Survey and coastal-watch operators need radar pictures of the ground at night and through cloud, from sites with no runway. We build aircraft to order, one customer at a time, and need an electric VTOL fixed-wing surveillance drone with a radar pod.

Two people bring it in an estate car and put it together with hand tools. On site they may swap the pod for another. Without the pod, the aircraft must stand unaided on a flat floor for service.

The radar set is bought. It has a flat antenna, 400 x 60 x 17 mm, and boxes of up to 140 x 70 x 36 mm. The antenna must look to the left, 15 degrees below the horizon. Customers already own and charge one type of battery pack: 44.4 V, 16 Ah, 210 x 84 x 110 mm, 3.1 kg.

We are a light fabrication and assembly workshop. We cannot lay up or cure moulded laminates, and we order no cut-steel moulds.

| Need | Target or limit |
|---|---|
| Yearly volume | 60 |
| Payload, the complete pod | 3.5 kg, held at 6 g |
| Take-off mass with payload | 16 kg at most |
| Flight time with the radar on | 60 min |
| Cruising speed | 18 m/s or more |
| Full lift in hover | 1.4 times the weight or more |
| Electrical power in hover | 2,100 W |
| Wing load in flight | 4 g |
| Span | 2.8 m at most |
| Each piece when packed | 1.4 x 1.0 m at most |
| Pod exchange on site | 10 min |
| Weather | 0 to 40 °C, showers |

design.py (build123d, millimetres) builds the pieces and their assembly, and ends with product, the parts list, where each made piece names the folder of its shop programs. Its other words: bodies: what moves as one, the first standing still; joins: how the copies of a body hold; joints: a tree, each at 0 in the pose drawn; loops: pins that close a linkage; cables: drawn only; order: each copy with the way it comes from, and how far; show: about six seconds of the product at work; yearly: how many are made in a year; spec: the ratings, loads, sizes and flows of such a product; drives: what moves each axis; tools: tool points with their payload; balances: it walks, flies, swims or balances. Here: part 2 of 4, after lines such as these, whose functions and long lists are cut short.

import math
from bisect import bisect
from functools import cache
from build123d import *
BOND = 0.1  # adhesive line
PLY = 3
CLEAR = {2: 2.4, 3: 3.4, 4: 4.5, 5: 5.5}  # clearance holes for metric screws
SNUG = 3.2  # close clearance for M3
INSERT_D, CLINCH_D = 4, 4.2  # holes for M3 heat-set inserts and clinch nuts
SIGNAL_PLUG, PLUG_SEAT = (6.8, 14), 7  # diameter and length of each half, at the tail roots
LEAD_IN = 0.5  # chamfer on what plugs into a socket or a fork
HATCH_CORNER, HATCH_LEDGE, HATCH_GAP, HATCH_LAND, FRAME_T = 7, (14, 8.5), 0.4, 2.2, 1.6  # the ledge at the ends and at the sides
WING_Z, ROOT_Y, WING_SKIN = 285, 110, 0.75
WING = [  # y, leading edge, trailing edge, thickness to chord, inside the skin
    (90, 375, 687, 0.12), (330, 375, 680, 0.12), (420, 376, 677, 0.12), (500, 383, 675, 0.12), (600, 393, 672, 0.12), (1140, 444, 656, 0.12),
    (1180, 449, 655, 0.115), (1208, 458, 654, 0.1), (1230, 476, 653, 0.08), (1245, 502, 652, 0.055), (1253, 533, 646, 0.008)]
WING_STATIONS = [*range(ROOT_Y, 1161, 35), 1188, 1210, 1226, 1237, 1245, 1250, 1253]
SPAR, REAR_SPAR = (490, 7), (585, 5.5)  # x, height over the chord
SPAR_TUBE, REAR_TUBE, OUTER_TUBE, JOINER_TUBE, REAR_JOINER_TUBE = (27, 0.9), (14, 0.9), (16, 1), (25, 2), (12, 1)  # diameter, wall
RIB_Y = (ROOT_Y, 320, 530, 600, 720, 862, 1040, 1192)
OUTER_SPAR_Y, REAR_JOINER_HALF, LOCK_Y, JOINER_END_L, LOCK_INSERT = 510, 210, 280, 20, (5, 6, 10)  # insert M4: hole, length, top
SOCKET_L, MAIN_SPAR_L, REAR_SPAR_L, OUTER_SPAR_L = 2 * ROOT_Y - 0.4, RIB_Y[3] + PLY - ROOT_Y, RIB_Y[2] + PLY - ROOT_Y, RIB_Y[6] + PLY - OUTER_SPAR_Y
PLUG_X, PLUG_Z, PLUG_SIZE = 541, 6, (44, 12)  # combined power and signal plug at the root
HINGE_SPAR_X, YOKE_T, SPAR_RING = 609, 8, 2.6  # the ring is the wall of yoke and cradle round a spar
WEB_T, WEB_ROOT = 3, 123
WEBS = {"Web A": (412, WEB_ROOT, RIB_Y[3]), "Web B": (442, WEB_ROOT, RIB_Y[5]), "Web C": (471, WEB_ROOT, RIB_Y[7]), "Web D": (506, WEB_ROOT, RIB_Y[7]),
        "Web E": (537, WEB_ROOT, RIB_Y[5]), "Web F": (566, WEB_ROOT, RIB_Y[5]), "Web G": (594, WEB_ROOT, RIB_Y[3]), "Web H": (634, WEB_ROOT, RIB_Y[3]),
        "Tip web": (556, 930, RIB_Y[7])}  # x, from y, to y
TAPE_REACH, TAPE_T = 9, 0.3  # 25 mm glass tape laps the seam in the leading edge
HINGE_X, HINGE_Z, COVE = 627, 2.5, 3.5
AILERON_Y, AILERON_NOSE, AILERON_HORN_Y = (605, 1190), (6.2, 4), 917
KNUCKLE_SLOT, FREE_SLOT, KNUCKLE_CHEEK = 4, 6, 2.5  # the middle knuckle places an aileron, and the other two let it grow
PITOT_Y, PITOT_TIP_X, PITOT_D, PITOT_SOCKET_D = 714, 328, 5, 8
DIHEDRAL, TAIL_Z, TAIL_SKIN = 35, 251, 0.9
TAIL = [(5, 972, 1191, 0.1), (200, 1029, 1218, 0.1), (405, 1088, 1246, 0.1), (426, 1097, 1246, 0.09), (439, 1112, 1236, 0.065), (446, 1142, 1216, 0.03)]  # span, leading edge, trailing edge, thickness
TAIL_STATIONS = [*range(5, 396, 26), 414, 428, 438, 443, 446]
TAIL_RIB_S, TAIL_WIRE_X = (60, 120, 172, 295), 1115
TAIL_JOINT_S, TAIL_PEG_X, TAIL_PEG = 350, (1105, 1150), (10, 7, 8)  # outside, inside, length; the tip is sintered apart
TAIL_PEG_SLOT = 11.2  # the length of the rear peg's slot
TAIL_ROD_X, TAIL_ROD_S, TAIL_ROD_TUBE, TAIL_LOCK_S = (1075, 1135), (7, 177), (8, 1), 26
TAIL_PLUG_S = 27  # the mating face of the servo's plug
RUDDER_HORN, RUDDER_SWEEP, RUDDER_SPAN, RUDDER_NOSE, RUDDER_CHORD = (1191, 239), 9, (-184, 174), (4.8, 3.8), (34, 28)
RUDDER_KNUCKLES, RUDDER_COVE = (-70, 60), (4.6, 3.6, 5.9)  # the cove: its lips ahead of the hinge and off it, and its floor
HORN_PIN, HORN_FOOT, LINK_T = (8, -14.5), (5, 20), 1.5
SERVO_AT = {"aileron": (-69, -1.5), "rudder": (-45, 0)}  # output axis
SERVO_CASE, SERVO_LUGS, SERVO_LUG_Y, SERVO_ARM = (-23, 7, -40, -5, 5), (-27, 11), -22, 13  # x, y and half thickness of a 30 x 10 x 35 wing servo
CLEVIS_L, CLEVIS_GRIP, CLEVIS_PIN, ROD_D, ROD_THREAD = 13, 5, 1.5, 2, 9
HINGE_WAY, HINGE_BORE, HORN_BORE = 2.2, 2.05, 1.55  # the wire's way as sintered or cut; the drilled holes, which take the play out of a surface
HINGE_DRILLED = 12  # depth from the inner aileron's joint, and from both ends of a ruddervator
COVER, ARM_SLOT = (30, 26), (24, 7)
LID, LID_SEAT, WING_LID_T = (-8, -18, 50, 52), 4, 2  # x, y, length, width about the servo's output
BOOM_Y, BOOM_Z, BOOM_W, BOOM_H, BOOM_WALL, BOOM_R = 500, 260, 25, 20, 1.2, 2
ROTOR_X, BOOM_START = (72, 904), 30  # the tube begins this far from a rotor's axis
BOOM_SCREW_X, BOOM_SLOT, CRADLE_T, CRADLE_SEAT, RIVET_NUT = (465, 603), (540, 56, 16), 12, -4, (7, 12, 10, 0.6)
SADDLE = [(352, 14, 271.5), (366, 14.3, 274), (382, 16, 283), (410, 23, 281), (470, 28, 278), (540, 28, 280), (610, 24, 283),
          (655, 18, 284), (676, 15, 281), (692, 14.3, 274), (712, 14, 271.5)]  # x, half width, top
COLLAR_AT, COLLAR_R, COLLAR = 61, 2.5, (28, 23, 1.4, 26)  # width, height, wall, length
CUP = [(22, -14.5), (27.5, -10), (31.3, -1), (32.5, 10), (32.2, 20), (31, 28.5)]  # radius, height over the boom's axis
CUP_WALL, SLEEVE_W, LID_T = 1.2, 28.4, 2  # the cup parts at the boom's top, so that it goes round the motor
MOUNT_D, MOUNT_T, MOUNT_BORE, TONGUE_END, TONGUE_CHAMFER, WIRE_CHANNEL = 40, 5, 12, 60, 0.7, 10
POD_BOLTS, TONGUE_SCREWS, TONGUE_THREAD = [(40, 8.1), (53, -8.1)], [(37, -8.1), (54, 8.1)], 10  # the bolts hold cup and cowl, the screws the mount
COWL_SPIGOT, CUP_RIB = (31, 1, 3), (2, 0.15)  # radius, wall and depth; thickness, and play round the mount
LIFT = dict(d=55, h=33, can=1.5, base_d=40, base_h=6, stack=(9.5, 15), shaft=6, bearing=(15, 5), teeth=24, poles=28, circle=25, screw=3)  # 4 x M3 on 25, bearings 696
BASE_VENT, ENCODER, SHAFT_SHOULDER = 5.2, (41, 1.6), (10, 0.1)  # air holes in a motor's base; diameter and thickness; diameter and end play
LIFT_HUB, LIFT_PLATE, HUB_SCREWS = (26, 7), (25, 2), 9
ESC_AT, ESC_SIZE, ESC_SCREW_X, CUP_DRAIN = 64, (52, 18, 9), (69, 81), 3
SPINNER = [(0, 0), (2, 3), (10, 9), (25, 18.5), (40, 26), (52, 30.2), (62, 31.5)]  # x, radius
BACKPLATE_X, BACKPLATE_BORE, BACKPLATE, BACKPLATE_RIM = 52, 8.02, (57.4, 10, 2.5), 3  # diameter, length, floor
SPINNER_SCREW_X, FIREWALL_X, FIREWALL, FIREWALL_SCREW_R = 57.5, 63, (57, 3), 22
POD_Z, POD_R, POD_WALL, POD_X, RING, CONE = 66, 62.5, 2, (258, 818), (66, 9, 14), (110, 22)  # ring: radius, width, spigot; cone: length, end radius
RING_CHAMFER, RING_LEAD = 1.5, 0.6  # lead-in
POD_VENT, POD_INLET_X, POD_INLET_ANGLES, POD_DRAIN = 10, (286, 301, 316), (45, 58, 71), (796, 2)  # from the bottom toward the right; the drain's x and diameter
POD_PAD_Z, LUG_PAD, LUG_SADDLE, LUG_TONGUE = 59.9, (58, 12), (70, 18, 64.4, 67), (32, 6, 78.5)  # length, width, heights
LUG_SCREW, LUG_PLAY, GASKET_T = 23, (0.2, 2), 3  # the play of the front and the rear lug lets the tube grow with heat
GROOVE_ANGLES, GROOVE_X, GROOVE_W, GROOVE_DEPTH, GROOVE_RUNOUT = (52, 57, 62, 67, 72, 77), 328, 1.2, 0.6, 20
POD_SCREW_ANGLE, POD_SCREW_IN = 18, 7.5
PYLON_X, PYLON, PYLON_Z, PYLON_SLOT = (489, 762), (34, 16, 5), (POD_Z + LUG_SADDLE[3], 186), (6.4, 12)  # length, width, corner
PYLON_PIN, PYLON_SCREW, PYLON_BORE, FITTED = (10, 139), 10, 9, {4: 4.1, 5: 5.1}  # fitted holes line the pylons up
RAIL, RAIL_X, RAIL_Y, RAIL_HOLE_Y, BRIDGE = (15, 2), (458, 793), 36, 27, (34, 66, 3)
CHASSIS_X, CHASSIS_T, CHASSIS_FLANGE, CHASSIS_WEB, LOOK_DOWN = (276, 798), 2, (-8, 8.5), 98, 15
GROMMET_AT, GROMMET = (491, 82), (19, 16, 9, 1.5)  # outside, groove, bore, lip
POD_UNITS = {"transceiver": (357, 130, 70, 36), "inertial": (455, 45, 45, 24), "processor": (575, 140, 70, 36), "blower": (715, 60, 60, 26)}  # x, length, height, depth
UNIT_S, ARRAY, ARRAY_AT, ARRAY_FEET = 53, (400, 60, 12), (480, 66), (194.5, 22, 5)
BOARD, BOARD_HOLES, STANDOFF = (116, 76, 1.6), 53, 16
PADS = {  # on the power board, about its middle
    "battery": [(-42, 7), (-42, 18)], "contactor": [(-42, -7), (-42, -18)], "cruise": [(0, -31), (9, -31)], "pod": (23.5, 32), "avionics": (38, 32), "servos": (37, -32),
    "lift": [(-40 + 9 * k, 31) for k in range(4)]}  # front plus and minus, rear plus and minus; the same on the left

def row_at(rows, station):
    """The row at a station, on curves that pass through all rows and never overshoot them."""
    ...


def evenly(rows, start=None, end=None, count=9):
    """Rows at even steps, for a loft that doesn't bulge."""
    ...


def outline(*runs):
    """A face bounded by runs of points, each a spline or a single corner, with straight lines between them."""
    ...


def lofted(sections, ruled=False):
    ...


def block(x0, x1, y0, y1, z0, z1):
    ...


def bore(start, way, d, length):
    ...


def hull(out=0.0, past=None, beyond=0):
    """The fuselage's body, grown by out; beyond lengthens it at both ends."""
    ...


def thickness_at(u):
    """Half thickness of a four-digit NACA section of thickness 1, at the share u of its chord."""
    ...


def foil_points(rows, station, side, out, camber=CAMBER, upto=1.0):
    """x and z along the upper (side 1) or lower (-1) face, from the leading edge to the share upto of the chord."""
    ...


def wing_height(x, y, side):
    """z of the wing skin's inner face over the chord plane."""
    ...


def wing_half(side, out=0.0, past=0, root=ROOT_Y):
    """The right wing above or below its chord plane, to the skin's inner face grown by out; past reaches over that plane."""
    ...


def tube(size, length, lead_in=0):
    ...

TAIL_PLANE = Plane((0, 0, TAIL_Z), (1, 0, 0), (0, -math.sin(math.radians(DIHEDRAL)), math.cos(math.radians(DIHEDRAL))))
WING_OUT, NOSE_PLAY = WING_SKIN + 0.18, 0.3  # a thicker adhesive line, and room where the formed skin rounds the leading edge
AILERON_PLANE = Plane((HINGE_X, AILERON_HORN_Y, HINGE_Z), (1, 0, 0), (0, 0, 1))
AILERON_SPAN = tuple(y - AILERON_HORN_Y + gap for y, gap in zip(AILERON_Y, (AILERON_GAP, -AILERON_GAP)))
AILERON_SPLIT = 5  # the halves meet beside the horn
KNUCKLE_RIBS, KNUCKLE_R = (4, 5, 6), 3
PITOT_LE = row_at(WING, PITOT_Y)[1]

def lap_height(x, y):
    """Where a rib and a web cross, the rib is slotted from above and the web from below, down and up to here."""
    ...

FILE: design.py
def make_rib(k):
    y = RIB_Y[k] + PLY
    nose = row_at(WING, y)[1]
    end = HINGE_X - AILERON_NOSE[0] - 0.8 if k in KNUCKLE_RIBS else next(x for x in range(690, 600, -1) if x < row_at(WING, y)[2] and wing_height(x, y, 1) - wing_height(x, y, -1) > 4)
    with BuildPart() as rib:
        with BuildSketch():
            add(outline(foil_points(WING, y, 1, -BOND, upto=0.97), foil_points(WING, y, -1, -BOND, upto=0.97)[::-1]))
            with Locations((end, 0)):
                Rectangle(100, 60, align=(Align.MIN, Align.CENTER), mode=Mode.SUBTRACT)
            if k in KNUCKLE_RIBS:
                with Locations((HINGE_X - 6, HINGE_Z)):
                    SlotCenterToCenter(12, 2 * KNUCKLE_R)
                with Locations((HINGE_SPAR_X + PLY / 2, HINGE_Z + 1)):
                    Rectangle(PLY + 0.2, 20, align=(Align.CENTER, Align.MIN), mode=Mode.SUBTRACT)
            holes = [(SPAR, (SPAR_TUBE if k < 4 else OUTER_TUBE)[0] + 2 * BOND)] if k < 7 else [(SPAR, 11)]
            holes += [(REAR_SPAR, REAR_TUBE[0] + 2 * BOND)] if k < 3 else [((HINGE_X, HINGE_Z), HINGE_BORE if k in KNUCKLE_RIBS else HINGE_WAY)]
            for at, d in holes:
                with Locations(at):
                    Circle(d / 2, mode=Mode.SUBTRACT)
            if k == 0:
                with Locations((PLUG_X, PLUG_Z)):
                    Rectangle(PLUG_SIZE[0] + 0.2, PLUG_SIZE[1] + 0.2, mode=Mode.SUBTRACT)
            if 0 < k < 7:  # the seam tape passes
                with Locations((nose + TAPE_REACH + 1, 0)):
                    Rectangle(20, 60, align=(Align.MAX, Align.CENTER), mode=Mode.SUBTRACT)
            for x, y0, y1 in WEBS.values():
                if y0 < RIB_Y[k] < y1:
                    with Locations((x + WEB_T / 2, lap_height(x, y))):
                        Rectangle(WEB_T + 0.2, 30, align=(Align.CENTER, Align.MIN), mode=Mode.SUBTRACT)
            posts = sorted(x for x, y0, y1 in WEBS.values() if y0 <= max(RIB_Y[k], WEB_ROOT) <= y1)
            for x0, x1 in ((a + WEB_T + 3.5, b - 3.5) for a, b in zip(posts, posts[1:]) if b < SPAR[0] or k and SPAR[0] < a and b < REAR_SPAR[0]):
                low, high = max(wing_height(x, y, -1) for x in (x0, x1)) + 4, min(wing_height(x, y, 1) for x in (x0, x1)) - 4
                with Locations(((x0 + x1) / 2, (low + high) / 2)):
                    RectangleRounded(x1 - x0, round(high - low), 3, mode=Mode.SUBTRACT)
        extrude(amount=PLY)
    return rib.part


def make_hinge_spar():
    """Closes the wing ahead of the aileron; x runs along the span."""
    ends = (RIB_Y[3] + PLY, RIB_Y[7])
    stations = [ends[0], *(RIB_Y[k] for k in KNUCKLE_RIBS), 1140, ends[1]]
    upper, lower = ([(y, wing_height(HINGE_SPAR_X + PLY, y, side) - side * BOND) for y in stations] for side in (1, -1))
    with BuildPart() as spar:
        with BuildSketch():
            Polygon(*lower, *reversed(upper), align=None)
            with Locations(*((RIB_Y[k] + PLY / 2, HINGE_Z + 1) for k in KNUCKLE_RIBS)):
                Rectangle(PLY + 0.2, 20, align=(Align.CENTER, Align.MAX), mode=Mode.SUBTRACT)
        extrude(amount=PLY)
    return spar.part


def make_web(name):
    """Is bonded to both skins; its slots space the ribs and the cradle while they set. x runs along the span."""
    x, y0, y1 = WEBS[name]
    stations = [y0, *(y for y in WING_STATIONS if y0 + 5 < y < y1 - 5), y1]
    upper, lower = ([(y, side * (min(side * wing_height(face, y, side) for face in (x, x + WEB_T)) - BOND)) for y in stations] for side in (1, -1))
    slots = [(y + PLY / 2, PLY, lap_height(x, y + PLY)) for y in RIB_Y if y0 < y < y1]
    if y0 < BOOM_Y and BOOM_SCREW_X[0] < x < BOOM_SCREW_X[1]:
        slots.append((BOOM_Y, CRADLE_T, (cradle_outline() & Pos(x + WEB_T / 2, 0) * Rectangle(WEB_T + 1, 60)).bounding_box().max.Y + 0.3))
    if PITOT_LE < x < PLUG_X - 20 and y1 > PITOT_Y:  # for the probe's hoses
        slots.append((PITOT_Y + 1, 2 * (RIB_Y[4] - PITOT_Y), 2.5))
    with BuildPart() as sheet:
        with BuildSketch():
            Polygon(*lower, *reversed(upper), align=None)
            for y, width, top in slots:
                with Locations((y, top)):
                    Rectangle(width + 0.2, 50, align=(Align.CENTER, Align.MAX), mode=Mode.SUBTRACT)
        extrude(amount=WEB_T)
    return sheet.part


def make_main_spar():
    with BuildPart() as spar:
        add(tube(SPAR_TUBE, MAIN_SPAR_L))
        add(bore((0, 0, LOCK_Y - ROOT_Y), (0, 1, 0), CLEAR[4], 20), mode=Mode.SUBTRACT)
    return spar.part


def make_spar_bush():
    """Centres the outer spar in the main one."""
    length = RIB_Y[3] + PLY - OUTER_SPAR_Y
    with BuildPart() as bush:
        add(tube((OUTER_TUBE[0] + 2.4, 1.1), length))
        for z in (0, length - 14):
            with BuildSketch(Plane.XY.offset(z)):
                Circle(SPAR_TUBE[0] / 2 - SPAR_TUBE[1] - BOND)
                Circle(OUTER_TUBE[0] / 2 + BOND, mode=Mode.SUBTRACT)
            extrude(amount=14)
    return bush.part


CRADLE_FOOT = BOOM_Z + BOOM_H / 2 + RIVET_NUT[3] - WING_Z
CRADLE_BORES = [(SPAR, SPAR_TUBE[0] + BOND), (REAR_SPAR, REAR_TUBE[0] + BOND)]


@cache
def cradle_outline():
    with BuildSketch() as side:
        for (at, d), x, way in zip(CRADLE_BORES, BOOM_SCREW_X, (-1, 1)):
            with Locations(at):
                Circle(d / 2 + SPAR_RING)
            with Locations(((x + way * 8 + at[0] - way * 6) / 2, CRADLE_FOOT)):
                Rectangle(abs(x - at[0]) + 14, CRADLE_SEAT - CRADLE_FOOT, align=(Align.CENTER, Align.MIN))
            with Locations((at[0], CRADLE_FOOT)):
                Rectangle(12, at[1] - CRADLE_FOOT, align=(Align.CENTER, Align.MIN))
        with Locations(((SPAR[0] + REAR_SPAR[0]) / 2, 11)):
            Rectangle(REAR_SPAR[0] - SPAR[0], 5)
        offset(amount=2.6, kind=Kind.ARC)  # inside corners take the cutter's radius
        offset(amount=-2.6, kind=Kind.ARC)
    return side.sketch


def make_boom_cradle():
    """Is bonded on both spars, and takes the boom's two screws."""
    with BuildPart() as cradle:
        extrude(cradle_outline(), amount=CRADLE_T)
        add([bore((*at, 0), (0, 0, 1), d, CRADLE_T) for at, d in CRADLE_BORES], mode=Mode.SUBTRACT)
        add([bore((x, CRADLE_SEAT, CRADLE_T / 2), (0, -1, 0), CLEAR[5], 12) for x in BOOM_SCREW_X], mode=Mode.SUBTRACT)
    return cradle.part


def yoke_outline():
    (front, big), (rear, small) = ((Vector(at), d / 2 + SPAR_RING) for at, d in CRADLE_BORES)
    lean = math.degrees(math.acos((big - small) / (rear - front).length))
    upper, lower = ((rear - front).normalized().rotate(Axis.Z, side * lean) for side in (1, -1))
    with BuildSketch() as side:
        with BuildLine():
            Line(front + upper * big, rear + upper * small)
            ThreePointArc(rear + upper * small, rear + (small, 0), rear + lower * small)
            Line(rear + lower * small, front + lower * big)
            ThreePointArc(front + lower * big, front - (big, 0), front + upper * big)
        make_face()
        with Locations((PLUG_X, PLUG_Z)):
            RectangleRounded(PLUG_SIZE[0] + 3, PLUG_SIZE[1] + 2, 3, mode=Mode.SUBTRACT)
    return side.sketch


def make_root_yoke():
    """Is bonded on both spars behind the root rib, and hands the boom's pitch torque to the two joiners as a couple."""
    with BuildPart() as yoke:
        extrude(yoke_outline(), amount=YOKE_T, dir=(0, 0, 1))
        add([bore((*at, 0), (0, 0, 1), d, YOKE_T) for at, d in CRADLE_BORES], mode=Mode.SUBTRACT)
    return yoke.part


def flap_section(y, nose, tail, wall=0.0):
    """A control surface across its hinge: a round nose and straight flanks to the point tail."""
    r, reach = nose - wall, Vector(tail).length
    edge = 0.3 if wall else 0.7
    lean = math.acos((nose - 0.7) / reach)
    end = Vector(tail) * ((r - edge) / (nose - 0.7))
    aim = math.atan2(tail[1], tail[0])
    upper, lower = (Vector(math.cos(aim + s * lean), math.sin(aim + s * lean)) for s in (1, -1))
    at = lambda p: (p.X, y, p.Y)
    corners = [at(upper * r), at(end + upper * edge), at(end + lower * edge), at(lower * r)]
    return Face(Wire([*(Edge.make_line(a, b) for a, b in zip(corners, corners[1:])), Edge.make_three_point_arc(corners[-1], (-r, y, 0), corners[0])]))


def flap(span, noses, tails, knuckles, eased):
    """A hollow control surface along y, with slots for the knuckles (y, width) and the horn and a bore for the hinge wire, which is wider along the eased stretches."""
    webs = [(span[0] - 1, span[0] + 3), (span[1] - 3, span[1] + 1), (-4, 16), *((y - w / 2 - KNUCKLE_CHEEK, y + w / 2 + KNUCKLE_CHEEK) for y, w in knuckles)]
    with BuildPart() as surface:
        loft([flap_section(*end) for end in zip(span, noses, tails)], ruled=True)
        room = lofted([flap_section(*end, 0.85) for end in zip(span, noses, tails)], True)
        add(room - [block(-10, 60, y0, y1, -10, 10) for y0, y1 in webs], mode=Mode.SUBTRACT)
        with BuildSketch(Plane.XZ):
            Circle(HINGE_BORE / 2)
        extrude(amount=400, both=True, mode=Mode.SUBTRACT)
        add([bore((0, y0, 0), (0, 1, 0), HINGE_WAY, y1 - y0) for y0, y1 in eased], mode=Mode.SUBTRACT)
        for y0, y1 in webs[:2] + webs[3:]:  # powder leaves here
            add(bore((8.5, y0 - 1, tails[0][1] * 0.2), (0, 1, 0), 4, y1 - y0 + 2), mode=Mode.SUBTRACT)
        add([block(-10, KNUCKLE_R + 1.4, y - w / 2, y + w / 2, -10, 10) for y, w in knuckles], mode=Mode.SUBTRACT)
        add(block(HORN_FOOT[0] - BOND, HORN_FOOT[1] + BOND, -LINK_T / 2 - BOND, LINK_T / 2 + BOND, -10, 0), mode=Mode.SUBTRACT)
    return surface.part


@cache
def aileron():
    tails = [(row_at(WING, y)[2] + WING_SKIN - HINGE_X, -HINGE_Z) for y in AILERON_Y]
    eased = [(AILERON_SPAN[0], AILERON_SPLIT - HINGE_DRILLED), (AILERON_SPLIT, AILERON_SPAN[1])]
    knuckles = [(RIB_Y[k] + PLY / 2 - AILERON_HORN_Y, slot) for k, slot in zip(KNUCKLE_RIBS, (FREE_SLOT, KNUCKLE_SLOT, FREE_SLOT))]
    return flap(AILERON_SPAN, AILERON_NOSE, tails, knuckles, eased)


@cache
def make_aileron_right(outer):
    with BuildPart() as half:
        add(aileron())
        split(bisect_by=Plane((0, AILERON_SPLIT, 0), z_dir=(0, 1, 0)), keep=Keep.TOP if outer else Keep.BOTTOM)
        with BuildSketch(Plane.XZ.offset(-AILERON_SPLIT)):  # tenon and mortise
            with Locations((10, -0.7)):
                Rectangle(10 + 2 * BOND * outer, 3 + 2 * BOND * outer)
        extrude(amount=-8 - outer, mode=Mode.SUBTRACT if outer else Mode.ADD)
    return half.part


def servo_plane(hinge, kind):
    return Plane(hinge.from_local_coords((SERVO_AT[kind][0], 0, SERVO_AT[kind][1])), hinge.x_dir, hinge.z_dir)


@cache
def make_servo_frame_right():
    x0, x1, y0, y1, half = SERVO_CASE
    plane = servo_plane(AILERON_PLANE, "aileron")
    with BuildPart() as frame:
        with BuildSketch(plane.offset(-1)):
            with Locations(((x0 + x1) / 2, (y0 + y1) / 2)):
                RectangleRounded(x1 - x0 + 16, y1 - y0 - 4, 3)
                RectangleRounded(x1 - x0 - 10, y1 - y0 - 16, 3, mode=Mode.SUBTRACT)
            with Locations(*((x, SERVO_LUG_Y) for x in SERVO_LUGS)):
                Circle(0.85, mode=Mode.SUBTRACT)
        extrude(amount=-12)
        with BuildSketch(plane.offset(-half)):
            with Locations(((x0 + x1) / 2, (y0 + y1) / 2)):
                Rectangle(x1 - x0 + 0.4, y1 - y0)
        extrude(amount=half, mode=Mode.SUBTRACT)
        add(wing_half(-1, 0, 5).moved(Location((0, 0, BOND))), mode=Mode.INTERSECT)
    return frame.part


def servo_lid(plane, plate, skin):
    """A plate that is flush with the skin, on two posts that hold the servo's lugs down."""
    with BuildPart() as lid:
        add(plate)
        for d, z, mode in ((7, 1, Mode.ADD), (CLEAR[2], 0, Mode.SUBTRACT), (4.8, LID_SEAT, Mode.SUBTRACT)):
            with BuildSketch(plane.offset(z)):
                with Locations(*((x, SERVO_LUG_Y) for x in SERVO_LUGS)):
                    Circle(d / 2)
            extrude(amount=24, mode=mode)
        add(skin, mode=Mode.INTERSECT)
    return lid.part


def lid_prism(plane, gap):
    with BuildPart() as prism:
        with BuildSketch(plane):
            with Locations(LID[:2]):
                RectangleRounded(LID[2] + 2 * gap, LID[3] + 2 * gap, 4)
        extrude(amount=24)
    return prism.part


@cache
def make_wing_lid_right():
    plane, skin = servo_plane(AILERON_PLANE, "aileron"), wing_half(1, WING_SKIN)
    return servo_lid(plane, lid_prism(plane, -0.4) - Pos(0, 0, -WING_LID_T) * skin, skin)


def make_pitot_socket():
    """A collar in the leading edge, with a flat that is bonded to the rib."""
    with BuildPart() as socket:
        with BuildSketch(Plane.YZ.offset(-9)):
            Circle(PITOT_SOCKET_D / 2)
        extrude(amount=34)
        with BuildSketch(Plane.YZ.offset(9)):
            with Locations((-(RIB_Y[4] - PITOT_Y - BOND) / 2, 0)):
                Rectangle(RIB_Y[4] - PITOT_Y - BOND, 7)
        extrude(amount=16)
        with BuildSketch(Plane.YZ.offset(-9)):
            Circle(PITOT_D / 2 + BOND)
        extrude(amount=34, mode=Mode.SUBTRACT)
    return socket.part


def make_horn():
    x, z = HORN_PIN
    with BuildPart() as horn:
        with BuildSketch():
            Polygon((HORN_FOOT[0], 0), (HORN_FOOT[0], z), (x + 2.2, z - 2), (HORN_FOOT[1], -4.5), (HORN_FOOT[1], 0), align=None)
            with Locations(HORN_PIN):
                Circle(x - HORN_FOOT[0])
                Circle(HORN_BORE / 2, mode=Mode.SUBTRACT)
        extrude(amount=LINK_T)
    return horn.part


def pin_distance(kind):
    return math.dist((SERVO_AT[kind][0], SERVO_AT[kind][1] - SERVO_ARM), HORN_PIN)


def rod_length(kind):
    return round(pin_distance(kind) - 2 * (CLEVIS_L - CLEVIS_GRIP))


def make_wire(d, length, lead_in=0):
    with BuildPart() as wire:
        Cylinder(d / 2, length, align=(Align.CENTER, Align.CENTER, Align.MIN))
        if lead_in:
            chamfer(wire.edges().filter_by(GeomType.CIRCLE), lead_in)
    return wire.part


def make_servo_cover():
    """A plate on the skin (z = 0) with a blister over the arm, open aft for the rod."""
    def blister(wall):
        return lofted([outline([(x, w * math.cos(a), -0.5 + wall - (h - wall) * math.sin(a) ** 0.6)
                                for a in (math.pi * k / 8 for k in range(8))] + [(x, -w, -0.5 + wall)])
                       for x, w, h in ((-13 + wall, 4 - wall, 2.5), (-9, 6 - wall, 8.5), (-2, 7 - wall, 10.5), (6, 7 - wall, 10.5), (14 + wall, 6 - wall, 9.5))])
    with BuildPart() as cover:
        with BuildSketch():
            RectangleRounded(*COVER, 6)
        extrude(amount=-1)
        add(blister(0))
        add(blister(1), mode=Mode.SUBTRACT)
    return cover.part


# ---------------------------------------------------------------- tail, about its chord plane; the right panel is drawn
RUDDER_PLANE = Plane(Location((*RUDDER_HORN, 0), (0, 0, -RUDDER_SWEEP)))
RUDDER_ENDS = (RUDDER_SPAN[0] + 1, RUDDER_SPAN[1] - 1)
TAIL_SERVO = servo_plane(RUDDER_PLANE, "rudder")


@cache
def tail_body(out, upto=1.0):
    sections = []
    for s in TAIL_STATIONS:
        upper, lower = ([(x, s, z) for x, z in foil_points(TAIL, s, side, out, 0, upto)] for side in (1, -1))
        sections.append(outline(upper, lower[::-1]))
    return lofted(sections)


@cache
def tail_plane():
    x0, x1, y0, y1, half = SERVO_CASE
    rudder, servo, (lips, mouth, floor) = RUDDER_PLANE.location, TAIL_SERVO.location, RUDDER_COVE
    kept = [*(block(950, 1260, s - 1, s + 1, -20, 20) for s in TAIL_RIB_S), block(950, 1260, TAIL_JOINT_S - 3, TAIL_JOINT_S + 1.5, -20, 20),
            block(950, 1260, TAIL[-2][0] - 2, 460, -20, 20), bore((TAIL_WIRE_X, TAIL_PLUG_S, 0), (0, 1, 0), PLUG_SEAT + 3, SIGNAL_PLUG[1]),
            rudder * block(-floor - 1.2, 80, -300, 300, -20, 20),
            servo * block(LID[0] - LID[2] / 2 - 1, LID[0] + LID[2] / 2 + 1, LID[1] - LID[3] / 2 - 1, LID[1] + LID[3] / 2 + 1, -20, 20)]
    seat, root = (TAIL_PLANE.location.inverse() * hull(out) for out in (BOND, FRAME_T))
    with BuildPart() as panel:
        add(tail_body(TAIL_SKIN))
        add(tail_body(0, 0.95) - kept - root, mode=Mode.SUBTRACT)
        add(seat, mode=Mode.SUBTRACT)
        cove = [block(-lips, 80, *RUDDER_SPAN, -20, 20), block(-floor, 0, *RUDDER_SPAN, -mouth, mouth)]
        add([rudder * cut for cut in cove], mode=Mode.SUBTRACT)
        for y in RUDDER_KNUCKLES:
            with BuildSketch(Plane(rudder * Plane.XZ.offset(-y).location)):
                with Locations((-3.2, 0)):
                    SlotCenterToCenter(6.4, 2 * KNUCKLE_R)
            extrude(amount=PLY / 2, both=True)
        add(rudder * bore((0, RUDDER_SPAN[1] + 6, 0), (0, -1, 0), HINGE_WAY, 450), mode=Mode.SUBTRACT)
        add([bore((x, 20, 0), (0, 1, 0), TAIL_ROD_TUBE[0] + 2 * BOND, TAIL_ROD_S[1] - 20) for x in TAIL_ROD_X], mode=Mode.SUBTRACT)
        add(bore((TAIL_WIRE_X, 20, 0), (0, 1, 0), PLUG_SEAT, 30), mode=Mode.SUBTRACT)
        add([bore((TAIL_WIRE_X, 50, 0), (0, 1, 0), 9, TAIL_ROD_S[1] - 50), *(bore((x, TAIL_RIB_S[-1] - 2, 0), (0, 1, 0), 9, 4) for x in TAIL_PEG_X)], mode=Mode.SUBTRACT)
        add(lid_prism(TAIL_SERVO, 0.3) - tail_body(0, 0.95), mode=Mode.SUBTRACT)
        pockets = [block(x0 - 0.3, x1 + 0.3, y0 - 0.3, 4, -half, 12), block(SERVO_LUGS[0] - 4, SERVO_LUGS[1] + 4, y0 - 0.3, 4, -1, 12),
                   block(2 - ARM_SLOT[0] / 2, 2 + ARM_SLOT[0] / 2, -ARM_SLOT[1] / 2, ARM_SLOT[1] / 2, -15, 0), bore((-16, y0 + 1, 0), (0, -1, 0), 7, 8),
                   *(bore((x, SERVO_LUG_Y, 0), (0, 0, -1), 1.7, 6.2) for x in SERVO_LUGS)]
        add([servo * cut for cut in pockets], mode=Mode.SUBTRACT)
    return panel.part


@cache
def make_tail_panel_right():
    """The round hole places the tip; the slot behind it only keeps the tip from turning."""
    (front, rear), seat = TAIL_PEG_X, TAIL_PEG[0] + 2 * BOND
    with BuildPart() as panel:
        add(tail_plane())
        split(bisect_by=Plane.XZ.offset(-TAIL_JOINT_S))
        with BuildSketch(Plane.XZ.offset(-TAIL_JOINT_S)):
            with Locations((front, 0)):
                Circle(seat / 2)
            with Locations((rear, 0)):
                SlotOverall(TAIL_PEG_SLOT, seat)
        extrude(amount=TAIL_PEG[2], mode=Mode.SUBTRACT)
    return panel.part


@cache
def make_tail_tip_right():
    outside, inside, length = TAIL_PEG
    with BuildPart() as tip:
        add(tail_plane())
        split(bisect_by=Plane.XZ.offset(-TAIL_JOINT_S), keep=Keep.BOTTOM)
        add([bore((x, TAIL_JOINT_S, 0), (0, -1, 0), outside, length) for x in TAIL_PEG_X])
        add([bore((x, TAIL_JOINT_S + 3, 0), (0, -1, 0), inside, length + 3) for x in TAIL_PEG_X], mode=Mode.SUBTRACT)
    return tip.part


@cache
def make_tail_lid_right():
    return servo_lid(TAIL_SERVO, lid_prism(TAIL_SERVO, 0) - tail_body(0, 0.95), tail_body(TAIL_SKIN))


def make_tail_rod():
    """The lock screw passes the hole in the front one, and bears on its far wall."""
    with BuildPart() as rod:
        add(tube(TAIL_ROD_TUBE, TAIL_ROD_S[1] - TAIL_ROD_S[0], LEAD_IN))
        add(bore((0, 0, TAIL_LOCK_S - TAIL_ROD_S[0]), (1, 0, 0), SNUG, 5), mode=Mode.SUBTRACT)
    return rod.part


@cache
def make_ruddervator_right():
    eased = [(RUDDER_ENDS[0] + HINGE_DRILLED, RUDDER_ENDS[1] - HINGE_DRILLED)]
    return flap(RUDDER_ENDS, RUDDER_NOSE, [(chord, 0) for chord in RUDDER_CHORD], [(y, KNUCKLE_SLOT) for y in RUDDER_KNUCKLES], eased)


# ---------------------------------------------------------------- booms, about the tube's axis; the ends about their rotor's axis
BOOM_X = (ROTOR_X[0] + BOOM_START, ROTOR_X[1] - BOOM_START)
BOOM_BOLTS, BOOM_TONGUE_SCREWS = ([(x0 + way * x, way * y) for x0, way in zip(ROTOR_X, (1, -1)) for x, y in holes] for holes in (POD_BOLTS, TONGUE_SCREWS))
BOOM_ESC_SCREWS = [x0 + way * x for x0, way in zip(ROTOR_X, (1, -1)) for x in ESC_SCREW_X]
TONGUE = (BOOM_W - 2 * BOOM_WALL - 0.2, BOOM_H - 2 * BOOM_WALL - 0.2)
MOTOR_Z = MOUNT_T - TONGUE[1] / 2


def make_boom():
    with BuildPart() as boom:
        with BuildSketch(Plane.YZ.offset(BOOM_X[0])):
            RectangleRounded(BOOM_W, BOOM_H, BOOM_R)
            RectangleRounded(BOOM_W - 2 * BOOM_WALL, BOOM_H - 2 * BOOM_WALL, BOOM_R - BOOM_WALL, mode=Mode.SUBTRACT)
        extrude(amount=BOOM_X[1] - BOOM_X[0])
        with BuildSketch():
            with Locations((BOOM_SLOT[0], 0)):
                SlotOverall(*BOOM_SLOT[1:])
            with Locations(*((x, 0) for x in BOOM_SCREW_X)):
                Circle(RIVET_NUT[0] / 2)
            with Locations(*((x, 0) for x in BOOM_ESC_SCREWS), *BOOM_TONGUE_SCREWS):
                Circle(SNUG / 2)
        extrude(amount=BOOM_H, mode=Mode.SUBTRACT)
        with Locations(*BOOM_BOLTS):
            Hole(SNUG / 2)
    return boom.part


def make_collar():
    """Spreads the heat of the motor controller that is screwed under it."""
    w, h, wall, length = COLLAR
    with BuildPart() as collar:
        with BuildSketch(Plane.YZ):
            RectangleRounded(w, h, COLLAR_R)
            RectangleRounded(w - 2 * wall, h - 2 * wall, COLLAR_R - wall, mode=Mode.SUBTRACT)
        extrude(amount=length)
        add([bore((x - COLLAR_AT, 0, 0), (0, 0, 1), CLEAR[3], h) for x in ESC_SCREW_X], mode=Mode.SUBTRACT)
    return collar.part


def mount_outline():
    with BuildSketch() as plan:
        Circle(MOUNT_D / 2)
        Rectangle(TONGUE_END, TONGUE[0], align=(Align.MIN, Align.CENTER))
        fillet([v for v in plan.vertices() if 0 < v.X < MOUNT_D / 2], 8.5)
        chamfer(plan.vertices().group_by(Axis.X)[-1], 1)
    return plan.sketch


def make_motor_mount():
    h = TONGUE[1]
    with BuildPart() as mount:
        extrude(mount_outline(), amount=h / 2, both=True)
        chamfer(mount.edges().filter_by(Axis.Z, reverse=True), TONGUE_CHAMFER)  # leads in, and clears the tube's inside corners
        add(block(-MOUNT_D, BOOM_START, -MOUNT_D, MOUNT_D, MOTOR_Z, h), mode=Mode.SUBTRACT)
        add(block(0, TONGUE_END, -WIRE_CHANNEL / 2, WIRE_CHANNEL / 2, MOTOR_Z, h), mode=Mode.SUBTRACT)
        Hole(MOUNT_BORE / 2)
        with Locations(*base_holes(LIFT), *POD_BOLTS):
            Hole(SNUG / 2)
        add([bore((x, y, h / 2), (0, 0, -1), d, depth) for x, y in TONGUE_SCREWS for d, depth in ((3, TONGUE_THREAD), (2.5, h))], mode=Mode.SUBTRACT)  # M3
    return mount.part


def cup_body(wall):
    with BuildPart() as body:
        with BuildSketch(Plane.XZ):
            with BuildLine():
                side = [(CUP[0][0] - wall / 2, CUP[0][1] + wall), *((r - wall * (1.2 if z < 0 else 1), z) for r, z in CUP[1:])]
                Spline(*side)
                Polyline(side[-1], (0, side[-1][1]), (0, side[0][1]), side[0])
            make_face()
        revolve(axis=Axis.Z)
    return body.part

def make_motor_cup():
    with BuildPart() as cup:
        add(cup_body(0))
        with BuildSketch(Plane.XZ):
            Polygon((15, CUP[0][1]), (COLLAR_AT - 4, CUP[0][1]), (COLLAR_AT, -COLLAR[1] / 2), (COLLAR_AT, BOOM_H / 2), (15, BOOM_H / 2), align=None)
        extrude(amount=SLEEVE_W / 2, both=True)
        split(bisect_by=Plane.XY.offset(BOOM_H / 2), keep=Keep.BOTTOM)
        rib = block(-CUP_RIB[0] / 2, CUP_RIB[0] / 2, MOUNT_D / 2 + CUP_RIB[1], MOUNT_D, CUP[0][1], MOTOR_Z)
        add(cup_body(CUP_WALL) - [rib.rotate(Axis.Z, turn) for turn in (0, 90, 180)], mode=Mode.SUBTRACT)  # three ribs centre it on the mount
        add(block(10, COLLAR_AT, -BOOM_W / 2 - 0.2, BOOM_W / 2 + 0.2, -BOOM_H / 2, BOOM_H), mode=Mode.SUBTRACT)
        add([bore((x, y, -BOOM_H / 2), (0, 0, -1), INSERT_D, 3.6) for x, y in POD_BOLTS], mode=Mode.SUBTRACT)
        add(bore((0, 0, 0), (0, 0, -1), CUP_DRAIN, BOOM_H), mode=Mode.SUBTRACT)
    return cup.part


def make_motor_cowl():
    with BuildPart() as cowl:
        add(cup_body(0))
        split(bisect_by=Plane.XY.offset(BOOM_H / 2), keep=Keep.TOP)
        with BuildSketch(Plane.XY.offset(BOOM_H / 2)):
            Rectangle(COLLAR_AT, SLEEVE_W, align=(Align.MIN, Align.CENTER))
            with Locations(*POD_BOLTS):
                Circle(CLEAR[3] / 2, mode=Mode.SUBTRACT)
            with Locations(*TONGUE_SCREWS):
                Circle(3.2, mode=Mode.SUBTRACT)
        extrude(amount=LID_T)
        add(cup_body(CUP_WALL), mode=Mode.SUBTRACT)
        (r, wall, depth), rim = COWL_SPIGOT, BOOM_H / 2
        with BuildSketch(Plane.XZ):  # the spigot enters the cup, on all sides but the boom's
            Polygon((r - wall, rim - depth), (r - 0.3, rim - depth), (r, rim - depth + 1), (r, rim), (r + wall, rim), (r + wall, rim + 2), (r - wall, rim + 1), align=None)
        revolve(axis=Axis.Z)
        add(block(0, COLLAR_AT, -SLEEVE_W / 2, SLEEVE_W / 2, 0, rim), mode=Mode.SUBTRACT)
    return cowl.part


def saddle_section(row, wall=0.0):
    x, half, top = row
    foot, low = BOOM_W / 2 + 1.5 - wall, BOOM_Z - BOOM_H / 2 + BOOM_R + 6 * wall
    right = [(x, BOOM_Y + foot + (half - wall * 1.6 - foot + 0.6 * wall) * t ** 3, low + (top + wall - low) * t - WING_Z) for t in (0, 0.25, 0.5, 0.75, 1)]
    return outline(right, [(x, 2 * BOOM_Y - y, z) for x, y, z in reversed(right)])


@cache
def make_saddle_right():
    """Blends the boom into the wing, about the chord plane."""
    with BuildPart() as saddle:
        loft([saddle_section(row) for row in evenly(SADDLE, count=37)])
        loft([saddle_section(row, 1.2) for row in evenly(SADDLE, SADDLE[2][0] + 6, SADDLE[7][0], 16)], mode=Mode.SUBTRACT)
        add(Pos(-NOSE_PLAY, 0, 0) * wing_half(-1, WING_OUT), mode=Mode.SUBTRACT)
        add(block(300, 800, BOOM_Y - BOOM_W / 2 - 0.15, BOOM_Y + BOOM_W / 2 + 0.15, -60, BOOM_Z + BOOM_H / 2 - WING_Z), mode=Mode.SUBTRACT)
    return saddle.part


def make_propeller_plate():
    with BuildPart() as plate:
        with BuildSketch():
            Circle(LIFT_PLATE[0] / 2)
            Circle(LIFT["shaft"] / 2 + 0.1, mode=Mode.SUBTRACT)
            with GridLocations(1, 2 * HUB_SCREWS, 1, 2):
                Circle(1.6, mode=Mode.SUBTRACT)
        extrude(amount=LIFT_PLATE[1])
    return plate.part


# ---------------------------------------------------------------- spinner, along z from its tip
def make_spinner():
    d, length, _ = BACKPLATE
    with BuildPart() as spinner:
        with BuildSketch(Plane.XZ):
            with BuildLine():
                Spline(*((r, z) for z, r in SPINNER), tangents=((1, 0), (0.08, 1)), tangent_scalars=(0.8, 1))
                inner = [(0, 4), *((r - 1.7, z) for z, r in SPINNER[2:-2]), (d / 2 - 0.6, BACKPLATE_X)]
                Spline(*inner)
                Polyline(inner[-1], (d / 2 + 0.1, BACKPLATE_X), (d / 2 + 0.1, BACKPLATE_X + length), SPINNER[-1][::-1])
                Line((0, 0), inner[0])
            make_face()
        revolve(axis=Axis.Z)
        with BuildSketch(Plane.YZ):  # for the blades
            with Locations((0, BACKPLATE_X + 8)):
                RectangleRounded(22, 44, 5)
        extrude(amount=40, both=True, mode=Mode.SUBTRACT)
        for side in (1, -1):
            with Locations(Plane((0, side * SPINNER_SCREW_R, SPINNER_SCREW_X), z_dir=(0, side, 0))):
                CounterSinkHole(1.6, 3.4, 4, 90)
    return spinner.part


SPINNER_SCREW_R = 30.8


def make_backplate():
    d, length, wall = BACKPLATE
    with BuildPart() as plate:
        with BuildSketch(Plane.XZ):
            Polygon((BACKPLATE_BORE / 2, 0), (d / 2 - 0.5, 0), (d / 2, 0.5), (d / 2, length), (d / 2 - BACKPLATE_RIM, length), (d / 2 - BACKPLATE_RIM, wall),
                    (BACKPLATE_BORE / 2, wall), align=None)
        revolve(axis=Axis.Z)
        add([bore((0, side * d / 2, SPINNER_SCREW_X - BACKPLATE_X), (0, -side, 0), 3, BACKPLATE_RIM + 0.5) for side in (1, -1)], mode=Mode.SUBTRACT)  # M3
    return plate.part


# ---------------------------------------------------------------- pod, about its axis, and its mount
POD_IN = POD_R - POD_WALL
SPIGOT_R, RING_BORE_R, DOME_SEAT = POD_IN - 0.1, POD_IN - 3.1, 7
POD_SCREW_X = (POD_X[0] + POD_SCREW_IN, POD_X[1] - POD_SCREW_IN)
POD_SCREW_WAYS = [Vector(0, side * math.sin(math.radians(POD_SCREW_ANGLE)), math.cos(math.radians(POD_SCREW_ANGLE))) for side in (1, -1)]
LUG_HOLES = [x + way * PYLON_PIN[0] for x in PYLON_X for way in (-1, 1)]
CHASSIS_SCREW_X = [x + way * LUG_SCREW for x in PYLON_X for way in (-1, 1)]
LUG_OPENINGS = [(x, LUG_PAD[0] + 2 * play, LUG_PAD[1] + 2 * LUG_PLAY[0]) for x, play in zip(PYLON_X, LUG_PLAY)]  # x, length, width
POD_HOLES = [  # x, way out, diameter
    *((x, way, CLEAR[3]) for x in POD_SCREW_X for way in POD_SCREW_WAYS), (POD_DRAIN[0], Vector(0, 0, -1), POD_DRAIN[1]),
    *((x, Vector(0, 0, -1).rotate(Axis.X, angle), POD_VENT) for x in POD_INLET_X for angle in POD_INLET_ANGLES)]
GROOVES = [(POD_R * math.sin(math.radians(a)) - GROOVE_DEPTH / math.sin(math.radians(a)), POD_R * math.cos(math.radians(a))) for a in GROOVE_ANGLES]  # floor, height


def make_radome():
    """The pod's tube rests on the rack inside it, and is free to grow along it."""
    with BuildPart() as radome:
        with BuildSketch(Plane.YZ.offset(POD_X[0])):
            Circle(POD_R)
            Circle(POD_IN, mode=Mode.SUBTRACT)
        extrude(amount=POD_X[1] - POD_X[0])
        for floor, z in GROOVES:
            with BuildSketch(Plane.XY.offset(z)):
                with Locations(((GROOVE_X + POD_X[1]) / 2, 0)), GridLocations(1, 2 * (floor + GROOVE_RUNOUT), 1, 2):
                    SlotCenterToCenter(POD_X[1] - GROOVE_X, 2 * GROOVE_RUNOUT)
            extrude(amount=GROOVE_W / 2, both=True, mode=Mode.SUBTRACT)
        with BuildSketch():
            for x, length, width in LUG_OPENINGS:
                with Locations((x, 0)):
                    SlotOverall(length, width)
        extrude(amount=POD_R, mode=Mode.SUBTRACT)
        add([bore(Vector(x, 0, 0) + way * (POD_IN - 2), way, d, 5) for x, way, d in POD_HOLES], mode=Mode.SUBTRACT)
    return radome.part


def saddle_outline():
    with BuildSketch() as plan:
        RectangleRounded(*LUG_SADDLE[:2], 5)
    return plan.sketch


def make_pod_lug(front):
    """Is screwed to the rack through the tube. The front one is pinned; the rear one's slots take up the pylons' pitch."""
    (length, width, top), pin_z = LUG_TONGUE, PYLON_PIN[1] - POD_Z
    with BuildPart() as lug:
        with BuildSketch(Plane.XY.offset(LUG_SADDLE[3])):
            Rectangle(length, width)
        extrude(amount=top - LUG_SADDLE[3])
        chamfer(lug.edges().group_by(Axis.Z)[-1].filter_by(Axis.X), 2 * LEAD_IN)
        extrude(Plane.XY.offset(LUG_SADDLE[2]) * saddle_outline(), amount=LUG_SADDLE[3] - LUG_SADDLE[2])
        with BuildSketch(Plane.XY.offset(POD_PAD_Z)):
            SlotOverall(*LUG_PAD)
        extrude(amount=LUG_SADDLE[2] - POD_PAD_Z)
        for way in (1, -1):
            add(bore((way * LUG_SCREW, 0, POD_PAD_Z), (0, 0, 1), CLEAR[3], top), mode=Mode.SUBTRACT)
            slot = block(*sorted((way * (PYLON_PIN[0] - SNUG / 2 - LUG_PLAY[1]), way * length)), -width, width, pin_z - SNUG / 2, pin_z + SNUG / 2)
            add(bore((way * PYLON_PIN[0], -width, pin_z), (0, 1, 0), SNUG, 2 * width) if front else slot, mode=Mode.SUBTRACT)
        if front:
            add(bore((0, 0, POD_PAD_Z), (0, 0, 1), PYLON_BORE, top), mode=Mode.SUBTRACT)
    return lug.part


def make_lug_gasket():
    with BuildPart() as gasket:
        with BuildSketch():
            add(saddle_outline())
            SlotOverall(*LUG_PAD, mode=Mode.SUBTRACT)
        extrude(amount=GASKET_T)
    return gasket.part


def make_pod_ring():
    """The dark ring; x = 0 is the shoulder that meets the tube."""
    r, width, spigot = RING
    with BuildPart() as ring:
        with BuildSketch() as section:
            Polygon((-width, SPIGOT_R), (DOME_SEAT - width, SPIGOT_R), (DOME_SEAT - width, RING_BORE_R), (spigot, RING_BORE_R), (spigot, SPIGOT_R - RING_LEAD),
                    (spigot - RING_LEAD, SPIGOT_R), (0, SPIGOT_R), (0, r), (-width, r), align=None)
            chamfer(section.vertices().group_by(Axis.Y)[-1], RING_CHAMFER)
        revolve(axis=Axis.X)
        add([bore(Vector(POD_SCREW_IN, 0, 0) + way * 55, way, 3, 10) for way in POD_SCREW_WAYS], mode=Mode.SUBTRACT)  # M3
    return ring.part


def make_pod_dome():
    with BuildPart() as dome:
        with BuildSketch():
            Circle(POD_R - 0.5)
            Circle(POD_R - 2, mode=Mode.SUBTRACT)
            Rectangle(POD_R, POD_R, align=(Align.MAX, Align.MIN), mode=Mode.INTERSECT)
            Polygon((-6, POD_R - 2), (0, SPIGOT_R - 1.7), (DOME_SEAT - 0.5, SPIGOT_R - 1.7), (DOME_SEAT - 0.5, SPIGOT_R - 0.6), (DOME_SEAT - 1, SPIGOT_R - BOND),
                    (0, SPIGOT_R - BOND), (0, POD_R - 1), align=None)
        revolve(axis=Axis.X)
    return dome.part


def make_pod_cone():
    length, end = CONE
    spigot, wall = RING[2], 1.4
    with BuildPart() as cone:
        with BuildSketch() as section:
            Polygon((-spigot, SPIGOT_R - 2.4), (0, SPIGOT_R - 2.4), (3, POD_R - 2.8), (length - wall, end - 0.9), (length - wall, 0), (length, 0), (length, end),
                    (0, POD_R), (0, SPIGOT_R - 0.1), (0.6 - spigot, SPIGOT_R - 0.1), (-spigot, SPIGOT_R - 0.7), align=None)
            fillet([v for v in section.vertices() if v.X > length - 2 and v.Y > 1], 3)
        revolve(axis=Axis.X)
        with BuildSketch(Plane.YZ.offset(length)):  # for the cooling air
            Circle(POD_VENT / 2)
            with PolarLocations(POD_VENT + 2.5, 6):
                Circle(POD_VENT / 2)
        extrude(amount=-2 * wall, mode=Mode.SUBTRACT)
        for way in POD_SCREW_WAYS:
            add(bore(Vector(-POD_SCREW_IN, 0, 0) + way * (SPIGOT_R - 6.5), way, 9, 5.5))
            add(bore(Vector(-POD_SCREW_IN, 0, 0) + way * (SPIGOT_R - 7), way, INSERT_D, 8), mode=Mode.SUBTRACT)
    return cone.part


BEND_CENTRE = Vector(0, CHASSIS_FLANGE[0], POD_PAD_Z - 2 * CHASSIS_T)
WEB_NORMAL = Vector(0, math.cos(math.radians(LOOK_DOWN)), math.sin(math.radians(LOOK_DOWN)))
WEB = Plane(BEND_CENTRE - WEB_NORMAL * CHASSIS_T, (1, 0, 0), WEB_NORMAL)  # the face that carries the units; y runs down it
UNIT_SCREWS = [(x + way * (length / 2 - 8), UNIT_S + way * (height / 2 - 8)) for x, length, height, _ in POD_UNITS.values() for way in (1, -1)]
ARRAY_SCREWS = [(ARRAY_AT[0] + a * ARRAY_FEET[0], ARRAY_AT[1] + b * ARRAY_FEET[1]) for a in (1, -1) for b in (1, -1)]
WEB_HOLES = [*((x, s, CLEAR[3]) for x, s in UNIT_SCREWS + ARRAY_SCREWS), (*GROMMET_AT, GROMMET[1]), (CHASSIS_X[1] - 25, UNIT_S, 34)]
FLANGE_HOLES = [*((x, CLINCH_D) for x in CHASSIS_SCREW_X), (PYLON_X[0], PYLON_BORE)]


def make_pod_chassis():
    centre, normal, down = (Vector(v.Y, v.Z) for v in (BEND_CENTRE, WEB_NORMAL, WEB.y_dir))
    with BuildPart() as chassis:
        with BuildSketch(Plane.YZ.offset(CHASSIS_X[0])):
            with BuildLine():
                ends = []
                for r in (CHASSIS_T, 2 * CHASSIS_T):
                    top, side = centre + (0, r), centre - normal * r
                    ends.append((Vector(CHASSIS_FLANGE[1], top.Y), side + down * CHASSIS_WEB))
                    Line(ends[-1][0], top)
                    TangentArc(top, side, tangent=(-1, 0))
                    Line(side, ends[-1][1])
                for a, b in zip(*ends):
                    Line(a, b)
            make_face()
        extrude(amount=CHASSIS_X[1] - CHASSIS_X[0])
        add([bore((x, 0, POD_PAD_Z), (0, 0, -1), d, CHASSIS_T) for x, d in FLANGE_HOLES], mode=Mode.SUBTRACT)
        add([bore(WEB.from_local_coords((x, s, 0)), -WEB_NORMAL, d, CHASSIS_T) for x, s, d in WEB_HOLES], mode=Mode.SUBTRACT)
    return chassis.part


PYLON_H, PYLON_THREAD = PYLON_Z[1] - PYLON_Z[0], 12


def make_pylon():
    with BuildPart() as pylon:
        with BuildSketch():
            RectangleRounded(*PYLON)
            Circle(PYLON_BORE / 2, mode=Mode.SUBTRACT)
        extrude(amount=PYLON_H)
        half, depth = PYLON_SLOT[0] / 2, PYLON_SLOT[1]
        with BuildSketch(Plane.YZ):
            Polygon((half + LEAD_IN, 0), (half, LEAD_IN), (half, depth), (-half, depth), (-half, LEAD_IN), (-half - LEAD_IN, 0), align=None)
        extrude(amount=PYLON[0], both=True, mode=Mode.SUBTRACT)
        for way in (1, -1):
            add(bore((way * PYLON_SCREW, 0, PYLON_H), (0, 0, -1), 5, PYLON_THREAD), mode=Mode.SUBTRACT)  # M5
            add(bore((way * PYLON_SCREW, 0, PYLON_H), (0, 0, -1), 4.2, PYLON_THREAD + 3), mode=Mode.SUBTRACT)
            add(bore((way * PYLON_PIN[0], 0, PYLON_PIN[1] - PYLON_Z[0]), (0, 1, 0), SNUG, PYLON[1]), mode=Mode.SUBTRACT)
            add(bore((way * PYLON_PIN[0], 0, PYLON_PIN[1] - PYLON_Z[0]), (0, -1, 0), 3, PYLON[1]), mode=Mode.SUBTRACT)  # M3
    return pylon.part


BRIDGE_HOLES = [*((way * PYLON_SCREW, 0, FITTED[5]) for way in (1, -1)), *((0, side * RAIL_HOLE_Y, FITTED[4]) for side in (1, -1))]  # x, y, diameter


def bridge_outline():
    with BuildSketch() as plan:
        RectangleRounded(*BRIDGE[:2], 6)
        Circle(PYLON_BORE / 2, mode=Mode.SUBTRACT)
    return plan.sketch


def make_pylon_bridge():
    with BuildPart() as bridge:
        extrude(bridge_outline(), amount=BRIDGE[2])
        add([bore((x, y, 0), (0, 0, 1), d, BRIDGE[2]) for x, y, d in BRIDGE_HOLES], mode=Mode.SUBTRACT)
    return bridge.part


RAIL_L = RAIL_X[1] - RAIL_X[0]
RAIL_HOLES = [*((way * (PYLON_X[1] - PYLON_X[0]) / 2, FITTED[4]) for way in (1, -1)), *((k * BOARD_HOLES, CLINCH_D) for k in range(-2, 3))]  # x from the middle, diameter


def make_payload_rail():
    size, wall = RAIL
    with BuildPart() as rail:
        with BuildSketch(Plane.YZ):
            Polygon((0, 0), (size, 0), (size, wall), (wall, wall), (wall, size), (0, size), align=None)
        extrude(amount=RAIL_L / 2, both=True)
        add([bore((x, RAIL_Y - RAIL_HOLE_Y, 0), (0, 0, 1), d, wall) for x, d in RAIL_HOLES], mode=Mode.SUBTRACT)
    return rail.part


BOARD_SCREWS = [(a * BOARD_HOLES, b * RAIL_HOLE_Y) for a in (1, -1) for b in (1, -1)]
MOTOR_PADS = [(x, side * y) for side in (1, -1) for x, y in PADS["lift"]] + PADS["cruise"]


def make_power_board():
    with BuildPart() as board:
        with BuildSketch():
            Rectangle(*BOARD[:2])
            for places, d in ((BOARD_SCREWS, SNUG), (PADS["battery"] + PADS["contactor"], 4.4), (MOTOR_PADS, 3.8)):
                with Locations(*places):
                    Circle(d / 2, mode=Mode.SUBTRACT)
        extrude(amount=BOARD[2])
    return board.part


# ---------------------------------------------------------------- bought parts
HEADS = {"ISO7380": {3: (5.7, 1.65), 4: (7.6, 2.2), 5: (9.5, 2.75)}, "ISO4762": {3: (5.5, 3), 5: (8.5, 5)}, "ISO10642": {3: (6.72, 1.86)}, "ISO4026": {3: (3, 0)},
         "TAPPING": {2.2: (4.2, 1.8), 2.9: (5.5, 2.4)}}
SCREWS = {  # standard, diameter, length; machine screws have a nylon locking patch or a lock nut
    "Hatch screw": ("ISO7380", 3, 8), "Firewall screw": ("TAPPING", 2.9, 9.5), "Cruise motor screw": ("ISO7380", 4, 10), "Leg screw": ("TAPPING", 2.9, 19),
    "Tail lock screw": ("ISO4026", 3, 12), "Bridge screw": ("ISO7380", 4, 12), "Pylon screw": ("ISO7380", 5, 12), "Pod pin screw": ("ISO7380", 3, 16),
    "Post screw": ("ISO7380", 3, 8), "Collar screw": ("ISO7380", 3, 8), "Deck screw": ("ISO7380", 3, 6), "Controller screw": ("ISO7380", 3, 8),
    "Wing lock screw": ("ISO7380", 4, 10), "Boom screw": ("ISO4762", 5, 20), "Mount bolt": ("ISO7380", 3, 25), "Tongue screw": ("ISO7380", 3, 10),
    "Lift motor screw": ("ISO7380", 3, 10),
    "Propeller screw": ("ISO4762", 3, 14), "Servo screw": ("TAPPING", 2.2, 9.5), "Spinner screw": ("ISO10642", 3, 6),
    "Pod shell screw": ("ISO7380", 3, 6), "Chassis screw": ("ISO7380", 3, 12), "Rack screw": ("ISO7380", 3, 6), "Fan screw": ("ISO7380", 3, 25)}


@cache
def make_screw(name):
    standard, d, length = SCREWS[name]
    across, high = HEADS[standard][d]
    r = across / 2
    head = {"ISO4762": [(d / 2, 0), (r, 0), (r, high - 0.3), (r - 0.3, high), (0, high)], "ISO10642": [(d / 2, -high), (r, 0), (0, 0)], "ISO4026": [(r, 0), (0, 0)]}.get(
        standard, [(d / 2, 0), (r, 0), (r, high * 0.15), (r * 0.8, high * 0.65), (r * 0.45, high), (0, high)])
    with BuildPart() as screw:
        with BuildSketch(Plane.XZ):
            Polygon((0, -length), (d * 0.38, -length), (d / 2, d * 0.12 - length), *head, align=None)
        revolve(axis=Axis.Z)
        with BuildSketch(Plane.XY.offset(head[-1][1])):
            RegularPolygon(d * 0.3, 6, major_radius=False)
        extrude(amount=-d * 0.35, mode=Mode.SUBTRACT)
    return screw.part


def make_ring(outside, inside, z0, z1):
    """Inserts, washers and bearings."""
    with BuildPart() as ring:
        with BuildSketch(Plane.XY.offset(z0)):
            Circle(outside / 2)
            Circle(inside / 2, mode=Mode.SUBTRACT)
        extrude(amount=z1 - z0)
    return ring.part


def make_nut(d, flats, high, dome=0):
    with BuildPart() as nut:
        with BuildSketch():
            RegularPolygon(flats / 2, 6, major_radius=False)
        extrude(amount=high)
        if dome:
            Cylinder(flats / 2 - 0.25, dome, align=(Align.CENTER, Align.CENTER, Align.MIN))
            fillet(nut.edges().sort_by(Axis.Z)[-1], flats / 2 - 0.5)
        add(bore((0, 0, 0), (0, 0, 1), d, high * (1.5 if dome else 1)), mode=Mode.SUBTRACT)
    return nut.part


def make_lock_nut(d, flats, high, whole):
    """ISO 10511, with its nylon ring."""
    with BuildPart() as nut:
        add([make_nut(d, flats, high), make_ring(flats - 1, d, high, whole)])
    return nut.part


def make_flanged_nut(d, shank, length, flange, high):
    """Rivet nuts, clinch nuts and liners: the shank points down from z = 0."""
    with BuildPart() as nut:
        add([make_ring(shank, d, -length, 0), make_ring(flange, d, 0, high)])
    return nut.part


def stack_of(m):
    """A motor's laminations: inner radius, outer radius, from z, to z."""
    return m["bearing"][0] / 2 + 2, m["d"] / 2 - 4, m["stack"][0], sum(m["stack"])


def bearing_seats(m):
    return 1.5, m["h"] - 6.5 - m["bearing"][1]


def base_holes(m):
    return [(m["circle"] / 2 * math.cos(a), m["circle"] / 2 * math.sin(a)) for a in (math.pi * (k + 0.5) / 2 for k in range(4))]


def make_stator(m):
    hub, tip, z0, z1 = stack_of(m)
    (outside, width), pitch = m["bearing"], 2 * math.pi / m["teeth"]
    with BuildPart() as stator:
        with BuildSketch():
            Circle(m["base_d"] / 2)
            with Locations(*base_holes(m)):
                Circle(m["screw"] / 2, mode=Mode.SUBTRACT)
            with PolarLocations(m["circle"] / 2, 4):
                Circle(BASE_VENT / 2, mode=Mode.SUBTRACT)
        extrude(amount=m["base_h"])
        Cylinder(hub, bearing_seats(m)[1] + width, align=(Align.CENTER, Align.CENTER, Align.MIN))
        with BuildSketch(Plane.XY.offset(z0)):
            Circle(tip)
            Circle(tip - 1.2, mode=Mode.SUBTRACT)
            with PolarLocations(tip, m["teeth"], 180 / m["teeth"]):
                Rectangle(4, tip * pitch * 0.25, mode=Mode.SUBTRACT)
            with PolarLocations((hub + tip - 1) / 2, m["teeth"]):
                Rectangle(tip - hub, hub * pitch * 0.6)
            Circle(hub + 2)
        extrude(amount=z1 - z0)
        Hole(outside / 2 - 1.2)
        add([bore((0, 0, 0), (0, 0, 1), outside, bearing_seats(m)[0] + width), bore((0, 0, bearing_seats(m)[1]), (0, 0, 1), outside, width)], mode=Mode.SUBTRACT)
    return stator.part


def make_winding(m):
    hub, tip, z0, z1 = stack_of(m)
    with BuildPart() as winding:
        add(make_ring(2 * tip - 3, 2 * hub + 4.6, z0 - 2.5, z1 + 2.5))
        with BuildSketch(Plane.XY.offset(z0 - 1.5)):
            with PolarLocations((hub + tip) / 2, m["teeth"], 180 / m["teeth"]):
                Rectangle(tip - hub, 0.8)
        extrude(amount=m["h"], mode=Mode.SUBTRACT)
        with BuildSketch(Plane.XY.offset(z0)):
            with PolarLocations((hub + tip) / 2, m["teeth"]):
                Rectangle(tip - hub, hub * 2 * math.pi / m["teeth"] * 0.6)
        extrude(amount=z1 - z0, mode=Mode.SUBTRACT)
    return winding.part


def make_rotor(m, shaft_from, shaft_to):
    _, tip, z0, z1 = stack_of(m)
    r, h = m["d"] / 2, m["h"]
    with BuildPart() as rotor:
        add(make_ring(2 * r, 2 * (r - m["can"]), m["base_h"] + 2, h))
        with BuildSketch(Plane.XY.offset(h)):
            Circle(r)
            with PolarLocations(r * 0.69, 6):
                Circle(r * 0.19, mode=Mode.SUBTRACT)
        extrude(amount=-3)
        add(bore((0, 0, h), (0, 0, -1), 24, 6))
        with BuildSketch(Plane.XY.offset(z0)):  # magnets
            with PolarLocations(tip + 0.5, m["poles"]):
                Rectangle(2.4, 4.8 * tip / m["poles"], align=(Align.MIN, Align.CENTER))
        extrude(amount=z1 - z0)
        add(bore((0, 0, shaft_from), (0, 0, 1), m["shaft"], shaft_to - shaft_from))
        if m is LIFT:
            add([bore((0, side * HUB_SCREWS, h), (0, 0, -1), 3, 6) for side in (1, -1)], mode=Mode.SUBTRACT)
            add(make_ring(8, 5, 0.7, 1.4), mode=Mode.SUBTRACT)
        else:  # the knurled driver that the backplate is drawn against, and its shoulder on the front bearing's inner ring
            add(bore((0, 0, -0.5), (0, 0, -1), 14, FIREWALL_X + FIREWALL[1] - BACKPLATE_X - BACKPLATE[2] - 0.5))
            add(bore((0, 0, bearing_seats(m)[0] - SHAFT_SHOULDER[1]), (0, 0, -1), SHAFT_SHOULDER[0], FIREWALL[1]))
    return rotor.part


def make_encoder(m):
    """Lies on the motor's base, and lets the cooling air through."""
    with BuildPart() as encoder:
        with BuildSketch(Plane.XY.offset(m["base_h"])):
            Circle(ENCODER[0] / 2)
            Circle(stack_of(m)[0] + 0.5, mode=Mode.SUBTRACT)
            with PolarLocations(m["circle"] / 2, 4):
                Circle(BASE_VENT / 2, mode=Mode.SUBTRACT)
        extrude(amount=ENCODER[1])
    return encoder.part


def make_propeller(rows, hub, shaft, hand, screws=0):
    """Two blades along x, pulling toward +z; hand 1 turns anticlockwise seen from there."""
    sections = []
    for radius, chord, angle, thick, lead in evenly(rows, count=12):
        shares = [1 - math.cos(math.pi * k / 12) for k in range(7)]
        upper, lower = ([(chord * (0.5 - u), thick * (side * thickness_at(u) + u * (1 - u) - 0.2) + side * 0.15 * u) for u in shares] for side in (1, -1))
        cos, sin = math.cos(math.radians(angle)), math.sin(math.radians(angle))
        sections.append(outline([(radius, hand * (lead + a * cos - b * sin), hub[1] / 2 + a * sin + b * cos) for a, b in upper[::-1] + lower[1:]]))
    blade = lofted(sections)
    with BuildPart() as propeller:
        Cylinder(hub[0] / 2, hub[1], align=(Align.CENTER, Align.CENTER, Align.MIN))
        add([blade, blade.rotate(Axis.Z, 180)])
        add([bore((0, 0, 0), (0, 0, 1), shaft + 0.05, hub[1]), *(bore((0, side * screws, 0), (0, 0, 1), 3.2, hub[1]) for side in (1, -1) if screws)], mode=Mode.SUBTRACT)
    return propeller.part
